I visited a consumer brand that has its toys made under contract and sells them through chain stores. They want a jet-shaped quadcopter with a smoke effect for children from eight years up, and 200,000 a year.

What they ask for:
- It must read as a fighter jet from above and leave a visible white trail from the tail. The trail may not be hot, flammable or staining. The craft carries 4.5 g of whatever makes it.
- It flies for 5 minutes on one 3.7 V cell, with the trail on. The cell is charged outside the craft.
- With everything filled, it lifts at least 1.3 times its own weight, so that a beginner can catch a fall.
- It stays below 100 g at take-off and within 370 × 240 × 60 mm, to suit their gift box.
- It is flown in living rooms and calm gardens. It should survive flying nose first into a wall at 3 m/s. In a hard, level landing each of four landing points takes 6.5 N.
- Blade tips are shielded from the side, and lights show from below.
- It must pass EN 71 and EN 62115. The cell may only be reached with a tool, and any fastener loosened for that must stay with the product.

The aim is 11 US dollars ex works for the craft, without transmitter and charging lead. The brand will drop the project rather than go much above that.

The maker is a toy moulder with an assembly line. Its injection presses take no part over 100 mm across. There is no soldering on the final line; that is done at the board bench only.

The designer's answer:

**Lift, landing and time in numbers**

1. **Design for 76 g, and size the drive for 87 g.** The body needs about 170 ml of foam. That is 8 g in light beads of 45 g/l, but 25 g if it is moulded at 150 g/l. A light body also carries 6 g of steel in its nose. The take-off mass is then about 76 or 87 g, and the heavy case needs 22 gf a rotor.

2. **Take the landing as 340 m/s².** Four points at 6.5 N give 26 N, and 26 N / 0.076 kg = 340 m/s². This figure also loads whatever hangs from the chassis.

**Four round holes in a jet**

3. **Rotors in a plus: nose, tail and both wings.** They stand at x ±62.5 and y ±58.5 mm, 85.6 mm from neighbour to neighbour. An X layout with that spacing puts ducts at ±42.8 mm. The body would then be about 160 mm wide already 43 mm ahead of its centre, which is a tray and not a jet. The plus is wide only at the wings, and leaves the middle free for the electronics.

4. **55 mm propellers in 58 mm ducts.** The tips run inside the 4 mm thick wing, with about 9 mm of foam outside them at the leading edge.
   - At equal thrust the power goes with 1/diameter. A 45 mm propeller raises the motors' 4.8 A to 5.9 A, and the flight drops to about 4.2 minutes.
   - The 240 mm limit would admit 60 mm propellers. Torque grows with diameter, to 1.09 mN m in the hover, and the motor is rated at 1.0.

5. **Brushed 7 × 20 mm coreless motors, direct drive.** Hovering at 21 gf a rotor takes about 1.0 mN m at 27,000 rpm. Full power is 1.7 mN m at 35,000 rpm, for an estimated 34 gf. Brushless motors would last longer, but each needs a three-phase driver, and the 11 dollar aim rules them out. The bushes inside the motor carry the propeller.

**A trail without heat**

6. **Cold water mist from a 16 mm piezo mesh disc.** Boiling 4.5 g of water over the flight takes 4.5 × 2.6 kJ / 306 s = 38 W, twice what the whole craft uses. The disc draws 0.39 A, or 1.4 W. Heated oil fails the brief outright.

7. **The tank is the exhaust barrel.** The mist must leave at the tail, so a 28.4 mm ABS tank sits there ahead of a red nozzle. It holds 355 mm² × 11.9 mm = 4.2 ml, and its hollow snout adds some 0.6 ml, less the wick. The nozzle squeezes the disc's silicone ring by 0.5 mm against a hard stop, so the seal doesn't depend on the worker's hand.

8. **Balance with the nose and the cell.** The nose is solid foam: it takes the crashes and counters the mist unit. The cell lies as far forward as the nose rotor's disc allows. Putting it in the nose would counter the mist unit more, but there a lithium cell meets the wall first.
   - Light beads save 17.5 g about 40 mm ahead of the rotor cross, or 700 g mm. With a full tank the centre of gravity would then lie 14 mm behind the cross, and the tail rotor would carry 70 × (1/4 + 14/125) = 25 gf.
   - So a light body has a steel cylinder of 10 × 10 mm glued into its nose from below: 6.1 g × 118 mm = 720 g mm. Over 70 mm of foam lies ahead of it for the crashes. A body of dense foam does without it.

**Soft outside, springy inside**

9. **Foam body on a polypropylene chassis.** A thin hard shell is over three times too long for the presses, and cracks in a crash. Foam alone can't hold motors in line. So the frame pushes four posts up through the foam, and two straps clamp it, squeezing it 0.6 mm until they meet the posts.

10. **Separate arms, one part used four times.** A one-piece chassis would measure over 130 mm from pod to pod, more than the presses take. The frame with its sockets is 80 × 72 mm. Each arm is a channel that carries the motor's leads and snaps into its socket.

11. **The landing goes through the motor, not the cup.** A rubber foot bears on the motor's rear cap, and the can on a lip of the pod. At the socket the arm sees 6.5 N × 22.5 mm = 146 N mm. Its two side walls alone, 0.875 × 6.25 mm each, have a section modulus of 11.4 mm³, which gives 13 MPa, about half of PP's yield.

**Cell, current and small fingers**

12. **A 500 mAh, 25 C cell.** The craft draws 5.3 A in the hover with mist and lights: 0.9 × 0.5 Ah / 5.3 A = 0.085 h, or 5.1 minutes. Bursts reach 10.5 A and the cell gives 12.5 A. A common 2 mm PH plug carries 2 A, so the cell has a BT2.0 pair, rated 9 A and 15 A in bursts.

13. **The cell door is a tub.** Cell and connector come out with it. It slides 4.5 mm into four hooks, and a necked M2 screw, kept by a collar, locks it.

14. **Every lead joined on the line ends in a plug.** Motor leads run in the arms; light and mist leads lie in grooves in the foam. The lights have a different pitch from the motors and the mist has three pins, so these three kinds can't be mixed up. The four motor plugs are alike, so the line must check that each rotor answers in its place.

**How the pieces are made**

- Body and fins: moulded bead foam. The body's parting lies in the wing, and a side core forms the tail window.
- Frame, arms, cups, straps, cover, door, slider, bushes, propellers: injection-moulded PP, which bends in a crash. Walls are mostly 0.75 to 1 mm. Where mould halves shut on each other they lean, mostly by 3 degrees.
- Tank, cap, nozzle: injection-moulded ABS, which welds and cements well.
- Foot: compression-moulded natural rubber. Disc ring and filler plug: compression-moulded silicone.
- Insulating sheet, tapes, pads: die cut.
- Flight board: 0.8 mm FR4, populated at the board bench.
- Bought: motors, cell, disc, wick, light strips, connectors, switch, screws, insert, washer, nose weight.

**Order of assembly**

1. Solder the board with its sockets, switch and cell pigtail. Screw it to the frame and push on the switch slider.
2. Push each motor into its arm, add foot and cup, snap the arm in and plug it in.
3. Glue fins, light strips, the barometer's pad and the nose weight into the foam, lower it over the frame, and drive the four strap screws.
4. Put the wick in the tank, weld the cap, lay in the ringed disc, cement the nozzle and add the plug.
5. Slide the mist unit in from behind, push two bushes in from above, screw the ears to them from below, and add the washer.
6. Plug in lights and mist, tape their leads into the grooves, lay the insulating sheet on the belly cover and screw the cover on.
7. Slide in the door with the cell, drive its screw, and press on the propellers.

For service, propellers pull off. An arm comes out once the belly cover and the foam are off, with a pin through the window in its socket. A worn disc means a new mist unit.

**Check against the brief**

- Reads as a jet from above: to be tested on buyers.
- Size: met, 328 × 217 × 51 mm of 370 × 240 × 60.
- Mass below 100 g: met, about 76 g with light beads and their nose weight, or about 87 g with dense foam.
- 5 minutes: 5.1 by calculation, with little in hand; to be tested. That is at 21 gf a rotor. Dense foam needs 22 gf and so about 5.6 A, which gives only 4.8 minutes: missed, so the body must be of light beads.
- Lift of 1.3: estimated at 34 / 24.2 = 1.40, set by the tail rotor; to be tested.
- 4.5 g for the trail: about 4.6 ml by calculation, with little in hand. The fill and the look of the plume are to be tested.
- Trail not hot, flammable or staining: met, it is cold water.
- One 3.7 V cell, charged outside: met.
- Landing, 6.5 N a point: the arm holds by calculation; sockets, pods, door hooks and the mist unit's ears are to be tested.
- Wall at 3 m/s: to be tested.
- Blade tips shielded from the side: met, they turn 27.4 to 28.7 mm up, and the wing spans 25 to 29.
- Lights from below: met, two strips.
- Cell behind a tool: met, a screw locks the door. Screw captive: not shown. Its 2 mm thread cuts its way in through the 1.6 mm collar and may unwind likewise; a pull and unscrewing test must clear it, or a firmer retainer replace the collar. The full EN 71 and EN 62115 tests are still to be done.
- Presses: met, the largest injection-moulded part is 80 mm, of 100 allowed.
- No soldering on the line: met.
- 11 dollars: not costed. Brushed motors, direct drive and one arm tool serve it, but quotes must come before tooling.
- 200,000 a year: not shown. It takes 800,000 arms, so cavities and cycle times have to be worked out.
- Living rooms and calm gardens: to be flown in both.

Trade-offs, and what they leave open:
- With a full tank the centre of gravity lies 3.5 mm behind the rotor cross. The tail rotor then carries 87 × (1/4 + 3.5/125) = 24.2 gf at about 1.2 mN m, above its rating, until water is used. Release needs a motor rated for that.
- This trim holds for dense foam. A body of light beads comes to about the same with the 6 g in its nose.
- The motor plugs are rated 2.5 A, exactly the motor's full current. Their warming is to be measured, and a larger plug fitted if they run hot.
- The door clears the floor by only 3.9 mm, so on grass the belly touches first. Should the stone test below fail, the door needs a thicker floor.

**A lithium cell just above the grass**

Through vents in the door's floor a stone or twig could pierce the lithium cell and start a fire. So the floor is closed, and the cell gets its air through eight slots in the door's side walls. They are 2 mm wide and run out at the rim, so the mould needs no side cores.

At an assumed 40 mΩ the cell makes 5.3² × 0.04 = 1.1 W. In 306 s that warms its 13 g, at about 1 J/g K, by some 26 K with no cooling at all. On a 30 °C day that is 56 °C, close to the usual limit of 60 °C. Its real temperature after a flight is to be tested.

No craft may be released until the closed floor has passed a landing test on a stone.

design.py (build123d, millimetres) builds the pieces and their assembly, and ends with product, the parts list, where each made piece names the folder of its shop programs. Its other words: bodies: what moves as one, the first standing still; joins: how the copies of a body hold; joints: a tree, each at 0 in the pose drawn; stops: copies that meet at the end of a range; cables: drawn only; order: each copy with the way it comes from, and how far; show: about six seconds of the product at work; yearly: how many are made in a year; spec: the ratings, loads, sizes and flows of such a product; drives: what moves each axis; tools: tool points with their payload; balances: it walks, flies, swims or balances; tolerances: datums, sizes and fits that matter, by piece. Part 1 of 2:

FILE: design.py
"""Jet-shaped foam quadcopter with a tail mist unit. x points to the nose, y to the left wing; the origin lies on the floor under the rotor cross."""

import functools
import math

from build123d import *


# ---- General
WALL, THIN = 0.95, 0.75  # the mist unit's ABS and the chassis' PP
DRAFT = 1
CORE_DRAFT = 0.5  # bores, ribs and posts
FOAM_DRAFT = 3
SHUT_DRAFT = 3  # where the halves of a mould shut on each other
SCREW_D, PILOT_D, CLEAR_D = 1.7, 1.35, 1.9  # self-tapping screws
GRIP = 0.045  # a side, on press fits

# ---- Rotors: x, y, heading of the arm from the centre, hand (1 turns anticlockwise from above), blade angle
ROTOR_X, ROTOR_Y = 62.5, 58.5
ROTORS = {"nose": (ROTOR_X, 0, 0, -1, 46), "right": (0, -ROTOR_Y, -90, 1, -44), "tail": (-ROTOR_X, 0, 180, -1, 33), "left": (0, ROTOR_Y, 90, 1, -31)}
DUCT_D, DUCT_FLARE, DUCT_LIP = 58, 8, 3.5

# ---- Foam body. Outlines give the left half.
BELLY_Z, WING_LOW, PARTING_Z, WING_TOP, DECK_TOP, HUMP_TOP = 21, 25, 26.5, 29, 33.5, 37  # heights
STRAKE_END, WING_KINK, WING_TIP = (139, 14.3), (61, 46.5), (7, 109)
STRAKE_DIP = 112  # from here the strake dips into the nose
WING_PLAN = [STRAKE_END, WING_KINK, WING_TIP, (-64.5, 71.5), (-76.5, 43.5), (-107.5, 42.5), (-114, 33.5), (-107.5, 26)]
TAIL_FACE = -102.2
TAIL_NOTCH = [(TAIL_FACE, 14.4), (-106.5, 17.3), (-109.5, 23), (-107.5, 27.5), (-120, 32)]
GROOVE_W, GROOVE_DEEP, EDGE_STEP = 1.1, 0.8, 0.5
EDGE_LINE = [(-1.5, 108), (51, 47.5), (73, 38), (122, 18)]
WING_LINES = [[(-24, 89), (-22, 85), (-47, 72), (-51, 75.5)], [(-45, 46), (-44, 59), (-58, 68.5)], [(-3.5, 100.5), (4.5, 91.5)]]
DECK_FOOT = [(118, 17.5), (70, 38.5), (35.5, 52), (4, 36), (-12, 33), (-28, 30), (-46, 30), (-84, 33), (-101, 35.5), (-111, 25)]
DECK_CREST = [(98, 14), (68, 33), (39, 39.5), (11, 22), (-10, 26.5), (-28, 25.5), (-46, 25.5), (-84, 25.5), (-101, 26), (-110.5, 24)]
BELLY_FOOT = [(100, 14), (80, 30.5), (60, 35.5), (40, 27.5), (-38, 27), (-47, 41.5), (-73, 41.5), (-83, 31), (-90, 23), (-106.5, 22.5)]
HUMP_FOOT = [(42, 18.5), (22, 19.5), (-3, 31), (-9.5, 30.5), (-24, 15), (-42, 12)]
HUMP_CREST = [(41, 16.5), (21.5, 17.5), (-3.5, 28), (-8.5, 27.5), (-23, 13), (-41, 10)]
HUMP_CHANNEL, CHANNEL_W = [(-18.5, 10.5), (-11, 10.5), (-3.5, 15.5), (24, 9.5)], 3
EMBLEM_X, EMBLEM_D = -2, 14.5
NOSE_ROWS = [(84, 19.5, 18, 34.5), (98, 19.5, 16.5, 34.5), (112, 19.2, 13.8, 34.4), (126, 18.4, 10.8, 33.8), (140, 17.1, 8.2, 32.2), (154, 15.4, 6.6, 29.4), (168, 13, 6, 26),
             (180, 10.4, 6.2, 22.5), (189, 7.8, 6.8, 19.4), (195, 5.4, 7.8, 16.6), (198.5, 3.1, 9.2, 14.4), (199.8, 1.2, 10.7, 12.7)]  # x, half width, underside, top
CANOPY_ROWS = [(86, 15, 20, 39), (98, 15.6, 18.5, 40), (110, 15.7, 16.5, 40.2), (122, 14.9, 15, 39.3), (133, 13, 16, 37.3), (142, 9.8, 18, 34.3), (148, 6, 21, 31.2), (151, 2, 24.5, 28)]
SADDLE_W, SADDLE_RISE = 19, 3.2
SNOUT_W, SNOUT_H, SNOUT_Z = 15, 7, 28.5  # oval window in the tail duct
NOSE_EYE = (10, 6, 33, 3)  # oval recess in the nose duct: width, height, z, depth
WEIGHT_X, WEIGHT_D, WEIGHT_L, WEIGHT_TOP = 118, 10, 10, 26  # steel cylinder in the nose, for a body of light beads
DUCT_LUG_W, DUCT_LUG_OUT, DUCT_LUG_H = 4.5, 1.8, 3  # under the window, at the foot of the tail duct
FIN_Y, FIN_T, FIN_TIP_T = 37, 6, 4.6
FIN_Z, PLINTH = WING_TOP + 0.8, (-88, -40.5, 9.4)  # each fin stands on a plinth: from, to, width
FIN_SIDE = [(-42.5, 0), (-43.5, 2.8), (-48, 3.2), (-52, 9.2), (-71, 20.2), (-79.5, 21.2), (-88, 5.2), (-86, 0)]  # x, height over the plinth
FIN_PANEL, FIN_WEB = [(-55, 3.7), (-56, 7.2), (-72, 16.2), (-77, 16.7), (-82.5, 5.7), (-82, 3.7)], 3.4
FIN_TENON = (-73, -46, 3.5)  # from, to, depth
STRAP_X, STRAP_Y, STRAP_W, STRAP_END_D = 26.5, 14, 6.6, 8
POSTS = [(sx * STRAP_X, sy * STRAP_Y) for sx in (1, -1) for sy in (1, -1)]
POST_D, POST_TOP = 3.6, HUMP_TOP - 1.1
STRAP_T, STRAP_END_H, STRAP_FLOOR, STRAP_SQUEEZE = 1.4, 2.3, 1, 0.6
FIXING_X, FIXING_Y = -97.5, 17
FIXINGS = [(FIXING_X, FIXING_Y), (FIXING_X, -FIXING_Y)]
BOARD_ROOM_TOP, HUMP_ROOM_TOP = 30, 33  # pocket over the flight board
AIR_WAY = (42, 48)  # length and width: lets cooling air in beside the frame
REAR_HOLLOW_END, REAR_HOLLOW_W = -36.5, 4.4  # it runs on aft on both sides, and cores out the deck
HOLLOW, HOLLOW_TOP = [(24.5, 21.5), (34, 21.5), (45, 34), (38, 38.5), (24.5, 29.5)], 29.5  # cores out each shoulder
STRIP_LENGTH, STRIP_W, STRIP_T, STRIP_BASE, STRIP_AT = 64, 3, 0.8, 0.3, (33.5, 72.5)  # light strips under the leading edges
STRIP_ANGLE = math.degrees(math.atan2(WING_TIP[1] - WING_KINK[1], WING_TIP[0] - WING_KINK[0]))
LEAD_W, LEAD_Z = 2.4, 23.2  # grooves for leads
LIGHT_WAY, LIGHT_Z = [(56, 45), (40, 36), (21, 23)], WING_LOW + 0.6
MIST_WAY_R = 34  # round the tail duct
MIST_WAY = [(-34, -22), *[(MIST_WAY_R * math.cos(math.radians(angle)) - ROTOR_X, -MIST_WAY_R * math.sin(math.radians(angle))) for angle in (55, 75, 95, 115, 132)]]
TAPE_D, TAPE_T = 8, 0.1  # dots of tape keep the leads in their grooves
TAPES = [(*MIST_WAY[2], BELLY_Z), (*MIST_WAY[4], BELLY_Z), (49, 41, WING_LOW), (49, -41, WING_LOW)]

# ---- Motor, 7 x 20 coreless
MOTOR_D, MOTOR_L, MOTOR_TOP, SHAFT_D, SHAFT_L = 7, 20, 24, 1, 5.1
MOTOR_LOW, MOTOR_WIRE_D = MOTOR_TOP - MOTOR_L, 0.8  # its two leads leave through the rear cap

# ---- Propeller
HUB_D, HUB_LOW, HUB_H, BLADE_Z, BLADE_T = 5.4, 25.5, 5.8, 2.6, 0.9
BORE_L = MOTOR_TOP + SHAFT_L - HUB_LOW
BORE_D, BORE_LIMITS = SHAFT_D - 0.05, [-0.04, 0.02]  # its grip alone holds and drives the propeller
BLADE_PITCH, ROOT_ANGLE, CAMBER = 24, 28, 0.03  # mm a turn, degrees, share of the width
BLADE_PLAN = [(1.8, 3.2), (6, 5.8), (10.5, 7.6), (15, 8.3), (19.5, 7.9), (24, 6.7), (27.3, 5.2)]  # radius, width
BLADE_ROWS = [(radius, width, min(ROOT_ANGLE, math.degrees(math.atan(BLADE_PITCH / (2 * math.pi * radius))))) for radius, width in BLADE_PLAN]

# ---- Arm and motor pod
ARM_L, ARM_W, ARM_LOW, ARM_TOP, ARM_ROOF = 33.2, 5.2, 15, 21.25, 0.85
ARM_WINDOW, ARM_RIB_W, LIP_W, CHANNEL = (-20.5, -15), 1.2, 1.1, 3.45
LIP_GAP, LIP_TOP = 1.5, 16.5  # the lips pass one lead at a time
TONGUE_ROOT, TONGUE_END, SLIT_W, TOOTH_L, TOOTH_H = -29.7, -24.2, 1, 1.4, 0.55  # the tongue that snaps into the socket
POD_D, POD_FLATS, COLLAR_H, SPIGOT_L = 9.1, 11.2, 1.6, 2
POD_VENT_W, POD_VENT_ANGLES = 2.5, (60, -60)  # the propeller blows in here
CUP_VENT_W, CUP_VENT_TOP, CUP_VENT_ANGLES = 3.4, 12.4, (30, 150, 210, 330)  # and out here
CUP_LOW, CUP_DRAFT, FOOT_D, FOOT_PAD_D, FOOT_SQUEEZE = 1.2, 2.5, 4.6, 6.4, 0.25
FOOT_SLOT_W, FOOT_SLOT_LOW, FOOT_KEY_W, FOOT_KEY_END = 2.6, 1.2, 1.4, 3  # way for the leads, and the key that turns it to the arm
CATCH_W, CATCH_Y, CATCH_Z, BARB = 3.6, 6.9, 8, 0.4
CATCH_WINDOW, BARB_W = 1.2, 2.8
CATCH_ROOM = 0.25  # over the cup's rim: it goes so far past the barbs, and the foot presses it back onto them
CUP_TOP = ARM_LOW - CATCH_ROOM

# ---- Frame and belly but for the arm sockets
FRAME_L, FRAME_W, FRAME_R, FRAME_LOW, FRAME_TOP = 58, 39, 6, ARM_LOW, ARM_TOP + ARM_ROOF
FRAME_WALL, BEAM_T, BEAM_ARCH = 0.85, 1, 1.2
SOCKET_END, SOCKET_W, SOCKET_SLIT = 22.5, 7.4, 1.8  # from the rotor axis; outside width; way in for the leads
RAMP_L, RAMP_H = 7, 0.25  # under the nose socket, where the cell and its door slide in
COVER_LOW = FRAME_LOW - THIN
WIRE_GATES, GATE_W, GATE_H = [(21, FRAME_W / 2), (21, -FRAME_W / 2), (-21, -FRAME_W / 2)], 3, 4
BAY_REAR, BAY_FRONT, BAY_W, BAY_LOW, BAY_RIM = -24, 31.5, 21.2, 4.65, COVER_LOW - 0.15  # inside the cell door, which is a tub
DOOR_WALL, DOOR_SLIDE, DOOR_VENT_W, DOOR_VENT_DEEP, DOOR_VENTS = 0.8, 4.5, 2, 6, (-10, 2, 14, 26)  # the vents stand clear of lugs, detents and lock
DOOR_HALF = BAY_W / 2 + DOOR_WALL
LUG_STARTS, LUG_L, LUG_OUT, LUG_T, HOOK_T, HOOK_PLAY = (-19.6, 19.2), 4, 2.2, 1.1, 0.9, 0.2
HOOK_LOW, RAIL_Y = BAY_RIM - LUG_T - HOOK_T, 16.6
DETENT_X, DETENT_D, DETENT_CATCH = 8, 1.6, 0.35
LOCK_AT, LOCK_Z, LOCK_BOSS_D, INSERT_D, INSERT_L = (-4, -14.6), 11, 5.6, 3, 3
LOCK_D, LOCK_NECK_D, LOCK_NECK_L, LOCK_THREAD_L, LOCK_CUP_D, COLLAR_D = 2, 1.3, 4, 3, 4.2, 1.6  # captive M2 screw
COVER_WINDOW, PIGTAIL_WINDOW = (-14, 25.5, 17), (-24.5, -13.5, 20.4)  # from, to, width
CELL_L, CELL_W, CELL_T, CELL_ROOM = 44, 20, 8.5, 45.5  # an 852042 pouch, 2 mm longer with its protection board
CELL_X, CELL_Z, CELL_STOP = BAY_FRONT - 0.3 - CELL_L / 2, COVER_LOW - CELL_T, BAY_FRONT - CELL_ROOM
CELL_PAD = (8, 14, 1.5)  # squeezed by a good quarter, it stops the cell rattling and lets it swell
SHEET_FROM, SHEET_TO, SHEET_W, SHEET_T = -13, 27, 20, 0.1
SHEET_EARS = (5.5, 12.5)  # pinched between frame and cover
SHEET_HALF = [(SHEET_TO, SHEET_W / 2), (SHEET_EARS[1], SHEET_W / 2), (SHEET_EARS[1], FRAME_W / 2), (SHEET_EARS[0], FRAME_W / 2), (SHEET_EARS[0], SHEET_W / 2), (SHEET_FROM, SHEET_W / 2)]
SHEET_R, SHEET_HOLE_D = 1, 1.6
SHEET_PEGS = [(sum(SHEET_EARS) / 2, side * 16.6) for side in (1, -1)]

# ---- Flight board and what stands on it
BOARD_L, BOARD_W, BOARD_T, BOARD_Z = 40, 34, 0.8, 24.5
BOARD_SCREWS, BOARD_PEGS, BOARD_HOLE_D = [(17, 14), (-17, -14)], [(17, -14), (-17, 14)], 1.9
BAROMETER_AT, BARO_PAD = (-9, 7), (6, 7)  # the pad hangs from the foam, and lies on the sensor's port
MOTOR_SOCKETS = {"nose": (16, -8, 0), "right": (-8, -8, 270), "tail": (-16, 8, 180), "left": (8, 8, 90)}  # x, y, angle; each in an open corner between the beams
LIGHT_SOCKETS = {1: (11.5, 14.4, 0), -1: (11.5, -14.4, 0)}
PIGTAIL_AT, MIST_SOCKET = (-17.6, -8, 0), (-10.5, -14.8, 0)
SWITCH_AT, SWITCH_BODY, SWITCH_TRAVEL, LEVER_W, LEVER_L = (-9.5, 14.2), (8.6, 4.3, 4), 2, 2, 4  # C&K OS102011 slide switch
KNOB = (4, 2.4, 5)
PICOBLADE = (1.25, 3, 3.2, 4.2, 1.5)  # pitch, length beyond the pins, width, height, plug standing out: Molex PicoBlade
JST_ZH = (1.5, 3, 3.5, 4.5, 1.1)  # the same for the lights' JST ZH, which takes no motor's plug
BT_2 = (2, 3.9, 4.5, 6, 2)  # and for the BT2.0 cell connector

# ---- Mist unit. Round pieces lie along their own z, which points forward from the tank's rear face; their y is up.
MIST_X, MIST_Z = -116.5, 21
TANK_D, TANK_L, TANK_FLOOR, TANK_DRAFT = 28.4, 14.2, -4.7, 0.7
RIM_IN = WALL + TANK_L * math.tan(math.radians(TANK_DRAFT))  # from the rear outline in to the bore at the front rim
TANK_COVE, TANK_CORNER = 0.5, 2  # radii of its inside corners, and outside along its floor
REAR_T, GATE_FLAT = 1.1, 1  # its rear wall
FILLER_AT, FILLER_D, NECK_D, NECK_TOP = 8.6, 5, 7.6, 16.2
DISC_D, DISC_T, RING_D, RING_BORE, RING_T, SEAT_DEEP = 16, 0.7, 18.8, 12.6, 2.3, 2.5  # 16 mm mesh disc
BEAD_D, BEAD_W, BEAD_H = 14.4, 0.9, 0.35  # sealing beads on both faces of the ring
WICK_D, WATER_D = 5, 6.6
CAP_T, EAR_T, EAR_W, GUSSET_Y = 1.2, 1.2, 6, 10
WELD_BITE, WELD_LEAD, WELD_DEEP = 0.3, 0.6, 1.1  # ultrasonic shear joint of the cap: interference a side, lead-in, melted depth
SNOUT_END = -91.6
FLANGE_D, FLANGE_LUG_D, FLANGE_L, NOZZLE_D, NOZZLE_END_D, NOZZLE_WAIST, NOZZLE_L, OUTLET_D, PETALS = 30.8, 32.6, 3.8, 28.8, 23.6, 7, 11.8, 11, 6
PLUG_D, PLUG_T, PLUG_STEM, PLUG_GRIP, VENT_D = 14, 1.5, 3.6, 0.6, 0.5
PLUG_TABS = [(-95, 14.3, 7, 1), (78, 14.5, 5.8, 1.3)]  # angle, length, width, thickness
CHEEK_LOW, CHEEK_END = -7.5, TANK_L + 1.2  # the red strips along the barrel
BUSH_FLANGE_D, BUSH_BORE, WASHER_D, WASHER_T = 8, 3.4, 10, 0.4
BUSH_D, BUSH_HEAD_D, BUSH_HEAD_H, BUSH_FIN_T = 3.7, 5, 2.4, 1.1


def both_sides(half):
    """A closed outline from its left half."""
    return [*half, *[(x, -y) for x, y in reversed(half)]][::-1]


def outline(points, z=0.0, radius=0.0):
    """A level polygon at height z, with rounded corners."""
    area = sum(a[0] * b[1] - a[1] * b[0] for a, b in zip(points, points[1:] + points[:1]))
    with BuildSketch(Plane.XY.offset(z)) as sketch:
        Polygon(*(points if area > 0 else points[::-1]), align=None)
        if radius:
            fillet(sketch.vertices(), radius)
    return sketch.sketch


def track(points, width, z, sides=(1, -1)):
    """A level band with round ends along a line of points, on the given sides."""
    with BuildSketch(Plane.XY.offset(z)) as sketch:
        for side in sides:
            for (x0, y0), (x1, y1) in zip(points, points[1:]):
                with Locations(((x0 + x1) / 2, side * (y0 + y1) / 2)):
                    SlotCenterToCenter(math.hypot(x1 - x0, y1 - y0), width, rotation=math.degrees(math.atan2(side * (y1 - y0), x1 - x0)))
    return sketch.sketch


def ovals(rows):
    """Elliptic sections across x, their seams at the keel."""
    sections = []
    for x, half, low, top in rows:
        plane = Plane((x, 0, (low + top) / 2), x_dir=(0, 0, -1), z_dir=(1, 0, 0))
        points = [plane.from_local_coords(((top - low) / 2 * math.cos(k * math.pi / 8), half * math.sin(k * math.pi / 8), 0)) for k in range(16)]
        sections.append(Face(Wire([Edge.make_spline(points, periodic=True, parameters=list(range(17)))])))
    return sections


class Pin(BasePartObject):
    """A round boss or hole along z: diameter d at z0, narrowing toward z1."""

    def __init__(self, d, z0, z1, draft=CORE_DRAFT, mode=Mode.ADD):
        plane, length = Plane((0, 0, z0), x_dir=(1, 0, 0), z_dir=(0, 0, z1 - z0)), abs(z1 - z0)
        tip = d / 2 - length * math.tan(math.radians(draft))
        super().__init__(Solid.make_cone(d / 2, tip, length, plane) if draft else Solid.make_cylinder(d / 2, length, plane), mode=mode)


class Pad(BasePartObject):
    """A block or pocket along z: x0 to x1 and width at z0, narrowing toward z1."""

    def __init__(self, x0, x1, width, z0, z1, draft=DRAFT, radius=0.0, mode=Mode.ADD):
        length, high, way = abs(x1 - x0), abs(z1 - z0), math.copysign(1, z1 - z0)
        lean = high * math.tan(math.radians(draft))
        corner = Plane((min(x0, x1), way * width / 2, z0), x_dir=(1, 0, 0), z_dir=(0, -way, 0))
        block = Solid.make_wedge(length, high, width, lean, lean, length - lean, width - lean, corner)
        super().__init__(block.fillet(radius, block.edges().filter_by(Plane.XY, reverse=True)) if radius else block, mode=mode)


def hexagon(flats, z):
    """A level hexagon with its corners on the x axis."""
    with BuildSketch(Plane.XY.offset(z)) as sketch:
        RegularPolygon(flats / 2, 6, major_radius=False)
    return sketch.sketch


def rotor_place(name, z=0.0):
    x, y, heading = ROTORS[name][:3]
    return Location((x, y, z), (0, 0, heading))


ARM_PLACES = [rotor_place(name) for name in ROTORS]


@functools.cache
def skin():
    """The outside of the foam body."""
    with BuildPart() as body:
        plan = outline(both_sides(WING_PLAN), PARTING_Z, 2.5)
        extrude(plan, WING_TOP - PARTING_Z, taper=FOAM_DRAFT)
        extrude(plan, WING_LOW - PARTING_Z, taper=FOAM_DRAFT)
        fillet(body.faces().sort_by(Axis.Z)[-1].edges() + body.faces().sort_by(Axis.Z)[0].edges(), 1.2)
        with BuildSketch(Plane.XZ):
            Polygon((STRAKE_DIP - 7, WING_TOP + 1), (STRAKE_END[0] + 2, WING_LOW + 1), (STRAKE_END[0] + 2, WING_TOP + 1), align=None)
        extrude(amount=35, both=True, mode=Mode.SUBTRACT)
        for side in (1, -1):  # the leading edge lies a step lower, up to the rail on the strake
            strip = [*EDGE_LINE[:3], (EDGE_LINE[2][0] + 3, 48), (WING_TIP[0] + 5, 120)]
            extrude(outline([(x, side * y) for x, y in strip], WING_TOP - EDGE_STEP), 2, mode=Mode.SUBTRACT)
        for line in (EDGE_LINE, *WING_LINES):
            extrude(track(line, GROOVE_W, WING_TOP - GROOVE_DEEP), 2, mode=Mode.SUBTRACT)
        for foot, crest, z0, z1, edge in ((DECK_FOOT, DECK_CREST, WING_TOP - 0.2, DECK_TOP, 2.5), (HUMP_FOOT, HUMP_CREST, DECK_TOP - 0.2, HUMP_TOP, 1.5)):
            with BuildPart() as tier:
                loft([outline(both_sides(foot), z0), outline(both_sides(crest), z1)], ruled=True)
                fillet(tier.faces().sort_by(Axis.Z)[-1].edges().filter_by(Axis.Y, reverse=True), edge)
                extrude(tier.faces().sort_by(Axis.Z)[0], 1.5)
        with Locations((0, FIN_Y), (0, -FIN_Y)):
            Pad(*PLINTH, WING_TOP - 0.4, FIN_Z, 25, 2)
        extrude(outline(both_sides(BELLY_FOOT), WING_LOW + 0.3, 4), BELLY_Z - WING_LOW - 0.3, taper=25)
        with Locations((0, ROTOR_Y), (0, -ROTOR_Y)):  # the wing ducts reach down as far as the belly
            Pin(DUCT_D + 2 * DUCT_LIP, WING_LOW + 0.3, BELLY_Z, 12)
        loft(ovals(NOSE_ROWS))
        loft(ovals(CANOPY_ROWS))
        with BuildSketch(Plane.YZ.offset(TAIL_FACE - 2)):
            with BuildLine():
                ThreePointArc((-SADDLE_W / 2, DECK_TOP - 0.2), (0, DECK_TOP + SADDLE_RISE), (SADDLE_W / 2, DECK_TOP - 0.2))
                Line((SADDLE_W / 2, DECK_TOP - 0.2), (-SADDLE_W / 2, DECK_TOP - 0.2))
            make_face()
        extrude(amount=16, dir=(1, 0, 0))
        notch = outline(both_sides(TAIL_NOTCH), PARTING_Z, 1.2)
        for reach in (14, -7):
            extrude(notch, reach, taper=-FOAM_DRAFT, mode=Mode.SUBTRACT)
        with Locations(*[rotor[:2] for rotor in ROTORS.values()]):
            Pin(DUCT_D, PARTING_Z, 45, -DUCT_FLARE, Mode.SUBTRACT)
            Pin(DUCT_D, PARTING_Z, 5, -FOAM_DRAFT, Mode.SUBTRACT)
        Pad(-ROTOR_X - DUCT_D / 2 - 2, -ROTOR_X - DUCT_D / 2 + DUCT_LUG_OUT, DUCT_LUG_W, BELLY_Z, BELLY_Z + DUCT_LUG_H, FOAM_DRAFT, 0.8)
        extrude(track(HUMP_CHANNEL, CHANNEL_W, HUMP_TOP - GROOVE_DEEP), 2, mode=Mode.SUBTRACT)
        with BuildSketch(Plane.XY.offset(HUMP_TOP - GROOVE_DEEP)):
            with Locations((EMBLEM_X, 0)):
                Circle(EMBLEM_D / 2)
                Circle(EMBLEM_D / 2 - 1.5, mode=Mode.SUBTRACT)
        extrude(amount=2, mode=Mode.SUBTRACT)
    return body.part


def make_body():
    """The solid nose and its weight balance the mist unit."""
    with BuildPart() as body:
        add(skin())
        with Locations(*POSTS):
            Pin(STRAP_END_D + 2.4, DECK_TOP - 1, POST_TOP + STRAP_SQUEEZE, 12)
        for x in (STRAP_X, -STRAP_X):
            extrude(track([(x, STRAP_Y), (x, -STRAP_Y)], STRAP_W + 0.6, POST_TOP + STRAP_SQUEEZE, (1,)), 3, mode=Mode.SUBTRACT)
        with Locations(*POSTS):
            Pin(STRAP_END_D + 0.6, POST_TOP + STRAP_SQUEEZE, HUMP_TOP + 1, 0, Mode.SUBTRACT)
            Pin(POST_D + 0.4, BELLY_Z - 1, HUMP_TOP, mode=Mode.SUBTRACT)
        with Locations((0, FIN_Y), (0, -FIN_Y)):
            Pad(FIN_TENON[0] - 0.1, FIN_TENON[1] + 0.1, FIN_T + 0.2, FIN_Z - FIN_TENON[2] - 0.1, FIN_Z + 1, -DRAFT, mode=Mode.SUBTRACT)
        with Locations(*FIXINGS):
            Pin(BUSH_D + 0.2, DECK_TOP + 1, BELLY_Z - 1, mode=Mode.SUBTRACT)
            Pin(BUSH_HEAD_D + 0.2, DECK_TOP + 1, DECK_TOP - BUSH_HEAD_H - 0.1, mode=Mode.SUBTRACT)
            Pad(-BUSH_FIN_T / 2 - 0.1, BUSH_FIN_T / 2 + 0.1, BUSH_FLANGE_D - 0.2, DECK_TOP + 1, BELLY_Z - 1, CORE_DRAFT, mode=Mode.SUBTRACT)
            Pin(BUSH_FLANGE_D + 0.4, DECK_TOP - WALL + STRAP_SQUEEZE, DECK_TOP + 2, 0, Mode.SUBTRACT)
        with BuildSketch(Plane.YZ.offset(TAIL_FACE - 3)):
            with Locations((0, SNOUT_Z)):
                SlotOverall(SNOUT_W + 0.8, SNOUT_H + 0.8)
        extrude(amount=16, dir=(1, 0, 0), taper=DRAFT, mode=Mode.SUBTRACT)
        with BuildSketch(Plane.YZ.offset(ROTOR_X + DUCT_D / 2 - 2)):
            with Locations((0, NOSE_EYE[2])):
                Ellipse(NOSE_EYE[0] / 2, NOSE_EYE[1] / 2)
        extrude(amount=NOSE_EYE[3] + 2, dir=(1, 0, 0), mode=Mode.SUBTRACT)

        # The underside: frame seat, board room, hollows and grooves
        Pad(-FRAME_L / 2 - 0.3, FRAME_L / 2 + 0.3, FRAME_W + 0.6, BELLY_Z - 1, FRAME_TOP, 0, FRAME_R, Mode.SUBTRACT)
        with Locations(*ARM_PLACES):
            Pad(-45, -SOCKET_END, SOCKET_W + 0.6, BELLY_Z - 1, FRAME_TOP, 0, mode=Mode.SUBTRACT)
        Pad(-BOARD_L / 2 - 1.2, BOARD_L / 2 + 1.2, FRAME_W - 1, BELLY_Z, BOARD_ROOM_TOP, 2, 2, Mode.SUBTRACT)
        Pad(-AIR_WAY[0] / 2, AIR_WAY[0] / 2, AIR_WAY[1], BELLY_Z - 1, BOARD_ROOM_TOP - 0.6, 2, 2, Mode.SUBTRACT)
        with GridLocations(0, AIR_WAY[1] - REAR_HOLLOW_W, 1, 2):
            Pad(REAR_HOLLOW_END, 0, REAR_HOLLOW_W, BELLY_Z - 1, BOARD_ROOM_TOP - 0.6, 2, 1.5, Mode.SUBTRACT)
        Pad(-17, 20.5, 33, BOARD_ROOM_TOP - 1, HUMP_ROOM_TOP, 2, 5, Mode.SUBTRACT)
        Pad(-FRAME_L / 2, FRAME_L / 2, STRAP_Y + 3, BELLY_Z, HUMP_ROOM_TOP - 1, 2, 2, Mode.SUBTRACT)
        for side in (1, -1):
            extrude(outline([(x, side * y) for x, y in HOLLOW], HOLLOW_TOP, 1.2), BELLY_Z - 1 - HOLLOW_TOP, taper=-2, mode=Mode.SUBTRACT)
            with Locations(strip_place(side)):
                Pad(-STRIP_LENGTH / 2 - 3, STRIP_LENGTH / 2 + 3, STRIP_W + 0.4, -STRIP_T - 1, 0, 0, 1, Mode.SUBTRACT)
        extrude(track(LIGHT_WAY, LEAD_W, LIGHT_Z), -6, mode=Mode.SUBTRACT)
        extrude(track(MIST_WAY, LEAD_W, LEAD_Z, (1,)), -4, mode=Mode.SUBTRACT)
        with Locations((WEIGHT_X, 0)):
            Pin(WEIGHT_D + 0.4, BELLY_Z - 13, WEIGHT_TOP, mode=Mode.SUBTRACT)
    return body.part


def make_nose_weight():
    with BuildPart() as weight:
        Pin(WEIGHT_D, 0, WEIGHT_L, 0)
        chamfer(weight.edges().filter_by(GeomType.CIRCLE), 0.3)
    return weight.part


def strip_place(side):
    return Location((STRIP_AT[0], side * STRIP_AT[1], WING_LOW + STRIP_BASE), (0, 0, side * STRIP_ANGLE))


def make_fin():
    """Lies flat: y is its height over the plinth. It thins toward its tip, and has a sunk panel in each face."""
    high = max(y for _, y in FIN_SIDE)
    with BuildPart() as fin:
        extrude(outline(FIN_SIDE, -FIN_T / 2), FIN_T)
        with BuildSketch(Plane.YZ):
            Polygon((0, -FIN_T / 2), (high, -FIN_TIP_T / 2), (high, FIN_TIP_T / 2), (0, FIN_T / 2), align=None)
        extrude(amount=-100, mode=Mode.INTERSECT)
        flanks = fin.faces().sort_by(SortBy.AREA)[-2:]
        chamfer([edge for flank in flanks for edge in flank.edges() if edge.center().Y > 3.5], 0.6)
        for side in (1, -1):
            extrude(outline(FIN_PANEL, side * FIN_WEB / 2, 1), side * 2, mode=Mode.SUBTRACT)
        with Locations((0, -FIN_TENON[2] / 2)):
            Pad(*FIN_TENON[:2], FIN_TENON[2], -FIN_T / 2, FIN_T / 2, 0)
    return fin.part


def make_strap():
    with BuildPart() as strap:
        with Locations(Rot(0, 0, 90)):
            Pad(-STRAP_Y, STRAP_Y, STRAP_W, 0, STRAP_T, 3)
        with Locations((0, STRAP_Y), (0, -STRAP_Y)):
            Pin(STRAP_END_D, 0, STRAP_END_H, 3)
        fillet(strap.edges().group_by(Axis.Z)[-1], 0.6)
        with Locations((0, STRAP_Y), (0, -STRAP_Y)):
            Pin(4.6, STRAP_END_H, STRAP_FLOOR, 3, Mode.SUBTRACT)
            Pin(CLEAR_D, 0, STRAP_END_H, 0, Mode.SUBTRACT)
        with Locations((0, STRAP_Y / 2)):
            Pin(1.2, STRAP_T, STRAP_T - 0.5, 3, Mode.SUBTRACT)
    return strap.part


def blade_line(row, hand, across, lift=0.0):
    """A point of a blade's section: across runs from -1 at one edge to 1 at the other, lift from its cambered middle."""
    radius, width, pitch = row
    y = across * width / 2
    return Vector(radius, y, BLADE_Z + hand * y * math.tan(math.radians(pitch)) + CAMBER * width * (0.5 - across**2) + lift)


def make_propeller(hand):
    """55 mm, two blades; hand 1 lifts when it turns anticlockwise."""
    sections = []
    for row in BLADE_ROWS:
        middle = BLADE_T / 2 / math.cos(math.radians(row[2]))
        top, under = ([blade_line(row, hand, a, way * (0.25 if a else middle)) for a in (-1, 0, 1)] for way in (1, -1))
        sections.append(Face(Wire([Edge.make_three_point_arc(*top), Edge.make_line(top[2], under[2]), Edge.make_three_point_arc(*under[::-1]), Edge.make_line(under[0], top[0])])))
    with BuildPart() as propeller:
        Pin(HUB_D, 0, HUB_H, DRAFT)
        fillet(propeller.edges().group_by(Axis.Z)[-1], 1.2)
        with PolarLocations(0, 2):
            add(Solid.make_loft([section.outer_wire() for section in sections]))
        Pin(BORE_D, 0, BORE_L, 0, Mode.SUBTRACT)  # the 1 mm shaft bottoms, and so keeps the hub off the pod
        Pin(SHAFT_D, HUB_H, HUB_H - 1, 3, Mode.SUBTRACT)
        Pin(SHAFT_D + 0.5, 0, 0.4, 40, Mode.SUBTRACT)
    return propeller.part


LIP_PLACES = [(0, side * (CHANNEL - LIP_W) / 2) for side in (1, -1)]


def arm_root(ease=0.0, beyond=0.0):
    """The arm's tapered root, or eased, the bore of its socket."""
    ends = []
    for along in (SOCKET_END - ARM_L, beyond):
        grow = ease + along * math.tan(math.radians(CORE_DRAFT))
        with BuildSketch(Plane.YZ.offset(along - SOCKET_END)) as end:
            with Locations((0, (ARM_LOW + ARM_TOP) / 2)):
                Trapezoid(ARM_W + 2 * grow, ARM_TOP - ARM_LOW + 2 * grow, 90 - CORE_DRAFT)
        ends.append(end.sketch.wire())
    return Solid.make_loft(ends, ruled=True)


def pod_vents():
    with BuildPart() as vents:
        with Locations(*[Rot(0, 0, angle) for angle in POD_VENT_ANGLES]):
            Pad(MOTOR_D / 2 - 0.45, POD_D, POD_VENT_W, MOTOR_TOP + WALL, ARM_LOW + COLLAR_H, SHUT_DRAFT)
    return vents.part


def cup_vents():
    with BuildPart() as vents:
        with Locations(*[Rot(0, 0, angle) for angle in CUP_VENT_ANGLES]):
            Pad(POD_FLATS / 2 - THIN - 0.7, POD_FLATS, CUP_VENT_W, CUP_LOW, CUP_VENT_TOP, DRAFT)
    return vents.part


def make_arm():
    """Its origin lies on the floor under the motor; the root points to -x."""
    hook = CATCH_Y - 0.3 - BARB
    with BuildPart() as arm:
        Pad(-SOCKET_END - 1, 0, ARM_W, ARM_LOW, ARM_TOP, CORE_DRAFT)
        split(bisect_by=Plane.YZ.offset(-SOCKET_END))
        add(arm_root())
        Pad(-SOCKET_END + 0.25, 0, ARM_RIB_W, ARM_TOP, ARM_TOP + 0.6, 3)  # the rib also stops it at the socket
        with Locations((0, ARM_W / 2 - 0.5), (0, 0.5 - ARM_W / 2)):  # a bead along each edge
            Pad(-SOCKET_END + 0.25, 0, THIN, ARM_TOP, ARM_TOP + 0.25, 3)
        Pin(POD_D, ARM_LOW, MOTOR_TOP + WALL, DRAFT)
        chamfer(arm.edges().group_by(Axis.Z)[-1], 0.4)
        extrude(hexagon(POD_FLATS, ARM_LOW), COLLAR_H, taper=3)
        extrude(hexagon(POD_FLATS - 2 * THIN - 0.1, ARM_LOW), -SPIGOT_L, taper=CUP_DRAFT + 1)  # the hexagon keys the cup
        add(pod_vents(), mode=Mode.SUBTRACT)
        with BuildSketch(Plane.XZ):
            Polygon((TONGUE_END - TOOTH_L, ARM_TOP - 0.1), (TONGUE_END, ARM_TOP - 0.1), (TONGUE_END, ARM_TOP + TOOTH_H), (TONGUE_END - 0.4, ARM_TOP + TOOTH_H), align=None)
        extrude(amount=CHANNEL / 2 - SLIT_W - 0.05, both=True)
        with Locations((0, (CHANNEL - SLIT_W) / 2), (0, (SLIT_W - CHANNEL) / 2)):
            Pad(TONGUE_ROOT, TONGUE_END + SLIT_W, SLIT_W, ARM_TOP + 0.1, ARM_TOP - ARM_ROOF - 0.1, CORE_DRAFT, 0.4, Mode.SUBTRACT)
        Pad(TONGUE_END, TONGUE_END + SLIT_W, CHANNEL - SLIT_W, ARM_TOP + 0.1, ARM_TOP - ARM_ROOF - 0.1, CORE_DRAFT, mode=Mode.SUBTRACT)
        with PolarLocations(0, 2, 90):  # two catches hang from ears, each under a window for its core
            Pad(POD_FLATS / 2 - 1.5, CATCH_Y + 1, CATCH_W + 2.2, ARM_LOW, ARM_LOW + COLLAR_H, 3, 0.8)
            Pad(CATCH_Y - CATCH_WINDOW, CATCH_Y, CATCH_W + 0.2, ARM_LOW, ARM_LOW + COLLAR_H, -DRAFT, mode=Mode.SUBTRACT)
            Pad(CATCH_Y, CATCH_Y + 1, CATCH_W, ARM_LOW, CATCH_Z - 1.6, CORE_DRAFT)
        for turn in (90, -90):
            with BuildSketch(Plane.XZ.rotated((0, 0, turn))):
                Polygon((CATCH_Y + 0.3, CATCH_Z), (hook, CATCH_Z), (hook, CATCH_Z - 0.4), (CATCH_Y + 0.3, CATCH_Z - 1.6), align=None)
            extrude(amount=BARB_W / 2, both=True)
        Pin(MOTOR_D + 0.35, ARM_LOW - SPIGOT_L, MOTOR_TOP, CORE_DRAFT, Mode.SUBTRACT)
        for turn in (0, 120, 240):  # crush ribs with a lead-in seat the 7 mm motor can
            with BuildSketch(Plane.XZ.rotated((0, 0, turn))):
                Polygon((MOTOR_D / 2 + 0.3, ARM_LOW + 1), (MOTOR_D / 2 + 0.3, MOTOR_TOP), (MOTOR_D / 2 - GRIP, MOTOR_TOP), (MOTOR_D / 2 - GRIP, ARM_LOW + 3), align=None)
            extrude(amount=0.5, both=True)
        Pin(4.4, MOTOR_TOP - 1, MOTOR_TOP + 2, 0, Mode.SUBTRACT)
        Pad(-ARM_L - 1, -2, CHANNEL, ARM_LOW - SPIGOT_L, ARM_TOP - ARM_ROOF, CORE_DRAFT, mode=Mode.SUBTRACT)
        with GridLocations(0, LIP_GAP + LIP_W, 1, 2):  # lips keep the leads, each under a window for its core
            Pad(ARM_WINDOW[0] + 0.3, ARM_WINDOW[1] - 0.3, LIP_W, LIP_TOP - THIN, LIP_TOP, 0)
        with Locations(*LIP_PLACES):
            Pad(*ARM_WINDOW, LIP_W, ARM_TOP + 0.1, LIP_TOP, CORE_DRAFT, mode=Mode.SUBTRACT)
    return arm.part


def make_pod_cup():
    with BuildPart() as cup:
        extrude(hexagon(POD_FLATS, CUP_TOP), CUP_LOW - CUP_TOP, taper=CUP_DRAFT)
        chamfer(cup.edges().group_by(Axis.Z)[0], 0.4)
        with PolarLocations(0, 2, 90):  # lugs for the catches
            Pad(POD_FLATS / 2 - 1, CATCH_Y - 0.2, 1.6, CUP_TOP, CATCH_Z, CORE_DRAFT)
        extrude(hexagon(POD_FLATS - 2 * THIN, CUP_TOP), CUP_LOW + THIN - CUP_TOP, taper=CUP_DRAFT, mode=Mode.SUBTRACT)
        add(cup_vents(), mode=Mode.SUBTRACT)
        Pin(FOOT_D + 0.2, CUP_LOW, CUP_LOW + THIN, 0, Mode.SUBTRACT)
        Pad(0, FOOT_KEY_END + 0.1, FOOT_KEY_W + 0.2, CUP_LOW, CUP_LOW + THIN, 0, mode=Mode.SUBTRACT)
        Pad(-MOTOR_D / 2 - 0.2, 0, FOOT_SLOT_W - 0.6, CUP_LOW, CUP_LOW + THIN, 0, mode=Mode.SUBTRACT)  # room for the leads' loop
    return cup.part


def make_foot():
    """The motor's bumper, whose stem is the foot. It bears on the rear cap round the leads"""
    with BuildPart() as foot:
        Pin(FOOT_D, CUP_LOW + THIN, 0, 3)
        fillet(foot.edges().group_by(Axis.Z)[0], 0.8)
        Pad(0, FOOT_KEY_END, FOOT_KEY_W, CUP_LOW + THIN, CUP_LOW - 0.3, 3)
        Pin(FOOT_PAD_D, CUP_LOW + THIN, MOTOR_LOW + FOOT_SQUEEZE, 3)
        Pad(-FOOT_PAD_D, 0.7, FOOT_SLOT_W, MOTOR_LOW + 1, FOOT_SLOT_LOW, DRAFT, 0.8, Mode.SUBTRACT)
    return foot.part


def make_motor_can():
    with BuildPart() as can:
        Pin(MOTOR_D, 0, -MOTOR_L, 0)
        chamfer(can.edges().filter_by(GeomType.CIRCLE), 0.3)
        Pin(2.6, 0, 0.6, 0)
        Pin(SHAFT_D + 0.04, 0.6, 1 - MOTOR_L, 0, Mode.SUBTRACT)
    return can.part


def make_motor_shaft():
    with BuildPart() as shaft:
        Pin(SHAFT_D, 1.05 - MOTOR_L, SHAFT_L, 0)
        chamfer(shaft.edges().group_by(Axis.Z)[-1], 0.15)
    return shaft.part


def socket_start(name):
    """Where an arm's socket leaves the frame's wall, measured from the rotor axis."""
    return FRAME_L / 2 - ROTOR_X if ROTORS[name][0] else FRAME_W / 2 - ROTOR_Y


BEAMS = [(FRAME_L, 0), (FRAME_W, 90)]  # length, heading


def make_frame():
    with BuildPart() as frame:
        Pad(-FRAME_L / 2, FRAME_L / 2, FRAME_W, FRAME_LOW, FRAME_TOP, DRAFT, FRAME_R)
        for name in ROTORS:
            with Locations(rotor_place(name)):
                Pad(socket_start(name) - 1, -SOCKET_END, SOCKET_W, FRAME_LOW, FRAME_TOP)
                Pad(-ARM_L, -SOCKET_END, SOCKET_W, FRAME_LOW, FRAME_LOW - ARM_ROOF)
        with BuildSketch(Plane.XZ):  # the nose socket's floor starts behind the belly cover's face, so that no edge meets the cell or its door
            with Locations((ROTOR_X - ARM_L, FRAME_LOW - ARM_ROOF)):
                Polygon((0, 0), (RAMP_L, 0), (0, RAMP_H), align=None)
        extrude(amount=SOCKET_W, both=True, mode=Mode.SUBTRACT)
        Pad(FRAME_WALL - FRAME_L / 2, FRAME_L / 2 - FRAME_WALL, FRAME_W - 2 * FRAME_WALL, FRAME_LOW, ARM_TOP, DRAFT, FRAME_R - FRAME_WALL, Mode.SUBTRACT)
        Pad(-BOARD_L / 2, BOARD_L / 2, 23, FRAME_LOW, FRAME_TOP, 0, 1, Mode.SUBTRACT)  # window for the board's sockets
        Pad(-26.5, 26.5, 19, FRAME_LOW, FRAME_TOP, 0, 1, Mode.SUBTRACT)
        Pad(-14.5, 14.5, BOARD_W + 1, FRAME_LOW, FRAME_TOP, 0, 1, Mode.SUBTRACT)
        for length, heading in BEAMS:  # twin beams join opposite sockets, and arch over the motors' leads
            with Locations(Rot(0, 0, heading)), GridLocations(0, ARM_W + BEAM_T - 0.1, 1, 2):
                Pad(0.3 - length / 2, length / 2 - 0.3, BEAM_T, FRAME_TOP, FRAME_LOW + SHEET_T, CORE_DRAFT)
                Pad(2 - length / 2, length / 2 - 2, BEAM_T, FRAME_TOP, FRAME_TOP + BEAM_ARCH, CORE_DRAFT)
                with Locations((0, 0, FRAME_LOW)):
                    Wedge(length - 4, BEAM_ARCH, 2 * BEAM_T, 3, 0, length - 7, 2 * BEAM_T, rotation=(90, 0, 0), align=(Align.CENTER, Align.MIN, Align.CENTER), mode=Mode.SUBTRACT)
        for name in ROTORS:
            with Locations(rotor_place(name)):
                Pad(socket_start(name) - 1.2, 0.06 - ARM_L, ARM_W - 0.2, FRAME_LOW, ARM_TOP, CORE_DRAFT, mode=Mode.SUBTRACT)
                add(arm_root(-GRIP, 1), mode=Mode.SUBTRACT)
                Pad(-ARM_L - 1, 1 - SOCKET_END, SOCKET_SLIT, FRAME_LOW - ARM_ROOF, FRAME_LOW + 0.2, 0, mode=Mode.SUBTRACT)  # the lead is laid in from below, with its plug on
                Pad(TONGUE_END - TOOTH_L - 0.4, TONGUE_END + 0.05, 2, ARM_TOP - 0.2, FRAME_TOP, 0, mode=Mode.SUBTRACT)  # a pin through this window frees the arm
        with Locations(*WIRE_GATES):
            Pad(-GATE_W / 2, GATE_W / 2, 4, FRAME_LOW, FRAME_LOW + GATE_H, SHUT_DRAFT, mode=Mode.SUBTRACT)
        Pad(SHEET_EARS[0] - 0.2, SHEET_EARS[1] + 0.2, FRAME_W + 2, FRAME_LOW, FRAME_LOW + SHEET_T, 0, mode=Mode.SUBTRACT)
        with Locations(*POSTS):
            Pin(POST_D, FRAME_TOP, POST_TOP)
            Pin(POST_D, ARM_TOP, FRAME_LOW)
            Pin(PILOT_D + 0.05, POST_TOP, POST_TOP - 6, mode=Mode.SUBTRACT)
            Pin(PILOT_D + 0.05, FRAME_LOW, FRAME_LOW + 6, mode=Mode.SUBTRACT)
        with Locations(*BOARD_SCREWS, *BOARD_PEGS):
            Pin(3.6, FRAME_TOP, BOARD_Z)
        with Locations(*BOARD_SCREWS):
            Pin(3.6, ARM_TOP, BOARD_Z - 6)
            Pin(PILOT_D + 0.05, BOARD_Z, BOARD_Z - 5, mode=Mode.SUBTRACT)
        with Locations(*BOARD_PEGS):
            Pin(BOARD_HOLE_D - 0.15, BOARD_Z, BOARD_Z + 1.4, 3)
    return frame.part


LUG_PLACES = [(x, side * (DOOR_HALF + LUG_OUT / 2)) for x in LUG_STARTS for side in (1, -1)]


def hook_windows():
    """The rooms of the door's lugs, open upward through the belly cover."""
    with BuildPart() as windows:
        with Locations(*LUG_PLACES):
            Pad(-0.3, LUG_L + 0.05, LUG_OUT + 2 * HOOK_PLAY, FRAME_LOW, BAY_RIM - LUG_T, CORE_DRAFT)
    return windows.part

def make_belly_cover():
    """Four hooks carry the cell door; two rails lead their load to the screws."""
    with BuildPart() as cover:
        Pad(-FRAME_L / 2, FRAME_L / 2, FRAME_W, FRAME_LOW, COVER_LOW, 3, FRAME_R)
        Pad(FRAME_L / 2 - 4, BAY_FRONT + DOOR_WALL, 2 * DOOR_HALF, FRAME_LOW, COVER_LOW, 3, 1 + DOOR_WALL)
        Pad(FRAME_L / 2, BAY_FRONT + 2, SOCKET_W + 0.4, COVER_LOW, FRAME_LOW, 0, mode=Mode.SUBTRACT)
        for window in (COVER_WINDOW, PIGTAIL_WINDOW):
            Pad(*window, COVER_LOW, FRAME_LOW, 0, 1.5, Mode.SUBTRACT)
        with Locations((0, RAIL_Y), (0, -RAIL_Y)):
            Pad(-STRAP_X, STRAP_X, THIN, COVER_LOW, HOOK_LOW, CORE_DRAFT)
        for side in (1, -1):
            with Locations(*[(x, side * (DOOR_HALF + HOOK_PLAY + RAIL_Y) / 2) for x in LUG_STARTS]):
                Pad(0, LUG_L + HOOK_T, RAIL_Y - DOOR_HALF - HOOK_PLAY, COVER_LOW, HOOK_LOW, DRAFT)
            with Locations(*[(x, side * (RAIL_Y - 1.2)) for x in LUG_STARTS]):
                Pad(-1, LUG_L + 0.05, 1.7, HOOK_LOW, COVER_LOW, 0, mode=Mode.SUBTRACT)
            with Locations((DETENT_X - DETENT_D, side * (DOOR_HALF + HOOK_PLAY + DETENT_D / 2))):
                Pin(DETENT_D, COVER_LOW, HOOK_LOW, DRAFT)
        add(hook_windows(), mode=Mode.SUBTRACT)
        with Locations(LOCK_AT):
            Pin(LOCK_BOSS_D, COVER_LOW, LOCK_Z, DRAFT)
            Pin(INSERT_D, LOCK_Z, FRAME_LOW, 0, Mode.SUBTRACT)  # seat of the M2 heat-set insert
        with GridLocations(32, FRAME_W - 2 * FRAME_WALL - THIN - 0.3, 2, 2):  # ribs that locate it in the frame
            Pad(-2, 2, THIN, FRAME_LOW, FRAME_LOW + 1, 3)
        with Locations(*SHEET_PEGS):
            Pin(SHEET_HOLE_D - 0.15, FRAME_LOW, FRAME_LOW + 1, 5)
        with Locations(*POSTS):
            Pin(CLEAR_D, COVER_LOW, FRAME_LOW, 0, Mode.SUBTRACT)
        with Locations(SWITCH_AT):
            Pad(-(KNOB[0] + SWITCH_TRAVEL) / 2 - 0.5, (KNOB[0] + SWITCH_TRAVEL) / 2 + 0.5, KNOB[1] + 0.8, COVER_LOW, FRAME_LOW, 0, mode=Mode.SUBTRACT)
        with Locations((-11.5, -SWITCH_AT[1]), (2.5, -SWITCH_AT[1]), (0, SWITCH_AT[1]), (15.5, SWITCH_AT[1]), (15.5, -SWITCH_AT[1])):  # air for the barometer and the transistors
            Pad(-2.5, 2.5, 2.4, COVER_LOW, FRAME_LOW, 0, 1, Mode.SUBTRACT)
    return cover.part


def make_cell_door():
    """A tub that holds the cell and its connector. It slides forward into its hooks and over two detents, and a captive screw locks it."""
    cup_low = LOCK_Z - LOCK_NECK_L
    with BuildPart() as door:
        Pad(BAY_REAR - DOOR_WALL, BAY_FRONT + DOOR_WALL, 2 * DOOR_HALF, BAY_RIM, BAY_LOW - DOOR_WALL, DRAFT, 1 + DOOR_WALL)
        fillet(door.edges().group_by(Axis.Z)[0], 0.4 + DOOR_WALL)
        with Locations(*LUG_PLACES):
            Pad(0, LUG_L, LUG_OUT + 0.2, BAY_RIM, BAY_RIM - LUG_T, DRAFT)
        with GridLocations(0, 2 * (DOOR_HALF + HOOK_PLAY + DETENT_CATCH) - DETENT_D, 1, 2), Locations((DETENT_X, 0)):
            Pin(DETENT_D, BAY_RIM, HOOK_LOW, DRAFT)
        with Locations(LOCK_AT):
            Pin(LOCK_CUP_D, LOCK_Z, cup_low, DRAFT)
            with Locations(Rot(0, 0, 90)):
                Pad(0, -LOCK_AT[1] - BAY_W / 2, 1.2, LOCK_Z, cup_low, DRAFT)
            Pin(LOCK_D + 0.5, LOCK_Z, cup_low + THIN, DRAFT, Mode.SUBTRACT)  # the loosened thread drops in here
            Pin(COLLAR_D, cup_low, cup_low + THIN, 0, Mode.SUBTRACT)  # the collar keeps the screw by its neck
        with BuildPart(mode=Mode.SUBTRACT) as room:
            Pad(BAY_REAR, BAY_FRONT, BAY_W, BAY_RIM, BAY_LOW, DRAFT, 1)
            fillet(room.edges().group_by(Axis.Z)[0], 0.4)
        with GridLocations(0, BAY_W - 2, 1, 2):  # stops behind the cell
            Pad(CELL_STOP - 1, CELL_STOP, 2.4, BAY_LOW, BAY_LOW + 4.5, CORE_DRAFT)
        with Locations(*[(x, 0) for x in DOOR_VENTS]):  # air for the cell through both side walls; the floor stays closed to stones and twigs
            Pad(-DOOR_VENT_W / 2, DOOR_VENT_W / 2, 2 * DOOR_HALF + 0.6, BAY_RIM, BAY_RIM - DOOR_VENT_DEEP, SHUT_DRAFT, mode=Mode.SUBTRACT)
    return door.part


def make_cell_pad():
    length, width, thick = CELL_PAD
    with BuildPart() as pad:
        Pad(-length / 2, length / 2, width, 0, thick, 0, 1)
    return pad.part


def make_door_screw():
    """Captive M2 pan head screw: its neck is thinner than its thread's core."""
    with BuildPart() as screw:
        Pin(4, 0, 1.6, 0)
        fillet(screw.edges().group_by(Axis.Z)[-1], 0.8)
        Pin(LOCK_NECK_D, 0, -LOCK_NECK_L, 0)
        Pin(LOCK_D, -LOCK_NECK_L, -LOCK_NECK_L - LOCK_THREAD_L, 0)
        chamfer(screw.edges().group_by(Axis.Z)[0], 0.25)
        with PolarLocations(0, 2, angular_range=180):
            Pad(-1.1, 1.1, 0.55, 1.6, 0.7, 8, mode=Mode.SUBTRACT)
    return screw.part


def make_insert():
    with BuildPart() as insert:
        Pin(INSERT_D, 0, -INSERT_L, 0)
        Pin(LOCK_D, 0, -INSERT_L, 0, Mode.SUBTRACT)
    return insert.part


def make_switch_slider():
    """Its origin lies on the belly cover's inner face."""
    with BuildPart() as slider:
        Pad(-4.5, 4.5, 4, 0.1, 0.1 + THIN, 3)
        Pad(-2, 2, 4, 0.1, 4.6)
        Pad(-KNOB[0] / 2, KNOB[0] / 2, KNOB[1], 0.1, -KNOB[2], DRAFT, 0.6)
        Pad(GRIP - LEVER_W / 2, LEVER_W / 2 - GRIP, LEVER_W - 2 * GRIP, 4.6, BOARD_Z - SWITCH_BODY[2] - LEVER_L - FRAME_LOW, 0, mode=Mode.SUBTRACT)
        Pad(-LEVER_W / 2 - 0.3, LEVER_W / 2 + 0.3, LEVER_W + 0.6, 4.6, 4.2, 40, mode=Mode.SUBTRACT)
    return slider.part


def make_switch_body():
    length, width, high = SWITCH_BODY
    with BuildPart() as switch:
        Pad(-length / 2, length / 2, width, 0, high, 0)
        Pad(-3.2, 3.2, 3.1, high - 2, high - 0.4, 0, mode=Mode.SUBTRACT)
        Pad(-(LEVER_W + SWITCH_TRAVEL) / 2, (LEVER_W + SWITCH_TRAVEL) / 2, LEVER_W + 0.1, high - 1, high, 0, mode=Mode.SUBTRACT)
    return switch.part


def make_switch_lever():
    high = SWITCH_BODY[2]
    with BuildPart() as lever:
        Pad(-2, 2, 3, high - 1.95, high - 0.45, 0)
        Pad(-LEVER_W / 2, LEVER_W / 2, LEVER_W, high - 1, high + LEVER_L, 0)
    return lever.part


def make_socket(kind, pins):
    """A shrouded header with its keyway; it opens toward +z."""
    pitch, ends, width, high, _ = kind
    half = (pitch * (pins - 1) + ends) / 2
    with BuildPart() as socket:
        Pad(-half, half, width, 0, high, 0)
        Pad(0.45 - half, half - 0.45, width - 0.9, 1, high, 0, mode=Mode.SUBTRACT)
        with Locations((0, width / 2)):
            Pad(-0.5, 0.5, 1.2, 2, high, 0, mode=Mode.SUBTRACT)
    return socket.part


def make_plug(kind, pins):
    pitch, ends, width, high, out = kind
    half = (pitch * (pins - 1) + ends) / 2
    with BuildPart() as plug:
        Pad(0.44 - half, half - 0.44, width - 0.88, 1, high + out, 0)
        Pad(-half, half, width, high + out - 0.7, high + out, 0)
        with Locations((0, width / 2 - 0.5)):
            Pad(-0.45, 0.45, 0.9, 2.1, high + out, 0)
    return plug.part


def make_flight_board():
    with BuildPart() as board:
        Pad(-BOARD_L / 2, BOARD_L / 2, BOARD_W, 0, BOARD_T, 0, 2)
        with Locations(*BOARD_SCREWS, *BOARD_PEGS):
            Pin(BOARD_HOLE_D, 0, BOARD_T, 0, Mode.SUBTRACT)
    return board.part


def make_lead_tape():
    with BuildPart() as tape:
        Pin(TAPE_D, 0, TAPE_T, 0)
    return tape.part


def make_barometer_pad():
    with BuildPart() as pad:
        Pin(BARO_PAD[0], 0, BARO_PAD[1], 0)
    return pad.part


def make_insulating_sheet():
    with BuildPart() as sheet:
        extrude(outline(both_sides(SHEET_HALF), 0, SHEET_R), SHEET_T)
        with Locations(*SHEET_PEGS):
            Pin(SHEET_HOLE_D, 0, SHEET_T, 0, Mode.SUBTRACT)
    return sheet.part


def make_cell():
    with BuildPart() as cell:
        Pad(-CELL_L / 2, CELL_L / 2, CELL_W, 0, CELL_T, 0)
        fillet(cell.edges().filter_by(Axis.X), 1.5)
    return cell.part


def make_light_strip():
    """Its origin lies on the adhesive back; the lamps look down."""
    with BuildPart() as strip:
        Pad(-STRIP_LENGTH / 2, STRIP_LENGTH / 2, STRIP_W, 0, -STRIP_BASE, 0)
        with GridLocations(STRIP_LENGTH / 5, 0, 5, 1):
            Pad(-1, 1, 1.3, -STRIP_BASE, -STRIP_T, 0)
    return strip.part


def tank_section(inset, z):
    """The tank's section, so far inside its rear outline: a circle with a flat floor and round corners."""
    with BuildSketch(Plane.XY.offset(z)) as sketch:
        with Locations(Rot(0, 0, -90)):
            Circle(TANK_D / 2 - inset)
        with Locations((0, TANK_FLOOR + inset)):
            Rectangle(2 * TANK_D, TANK_D, align=(Align.CENTER, Align.MAX), mode=Mode.SUBTRACT)
        fillet(sketch.vertices().group_by(Axis.Y)[0], max(TANK_CORNER - inset, TANK_COVE))
    return sketch.sketch


def cap_section(ease, z):
    """The cap's outline, which is larger than the tank's bore by the weld's interference."""
    return tank_section(RIM_IN - WELD_BITE - ease, z)


FILLER_PLACE = Location((0, 0, FILLER_AT), (-90, 0, 0))
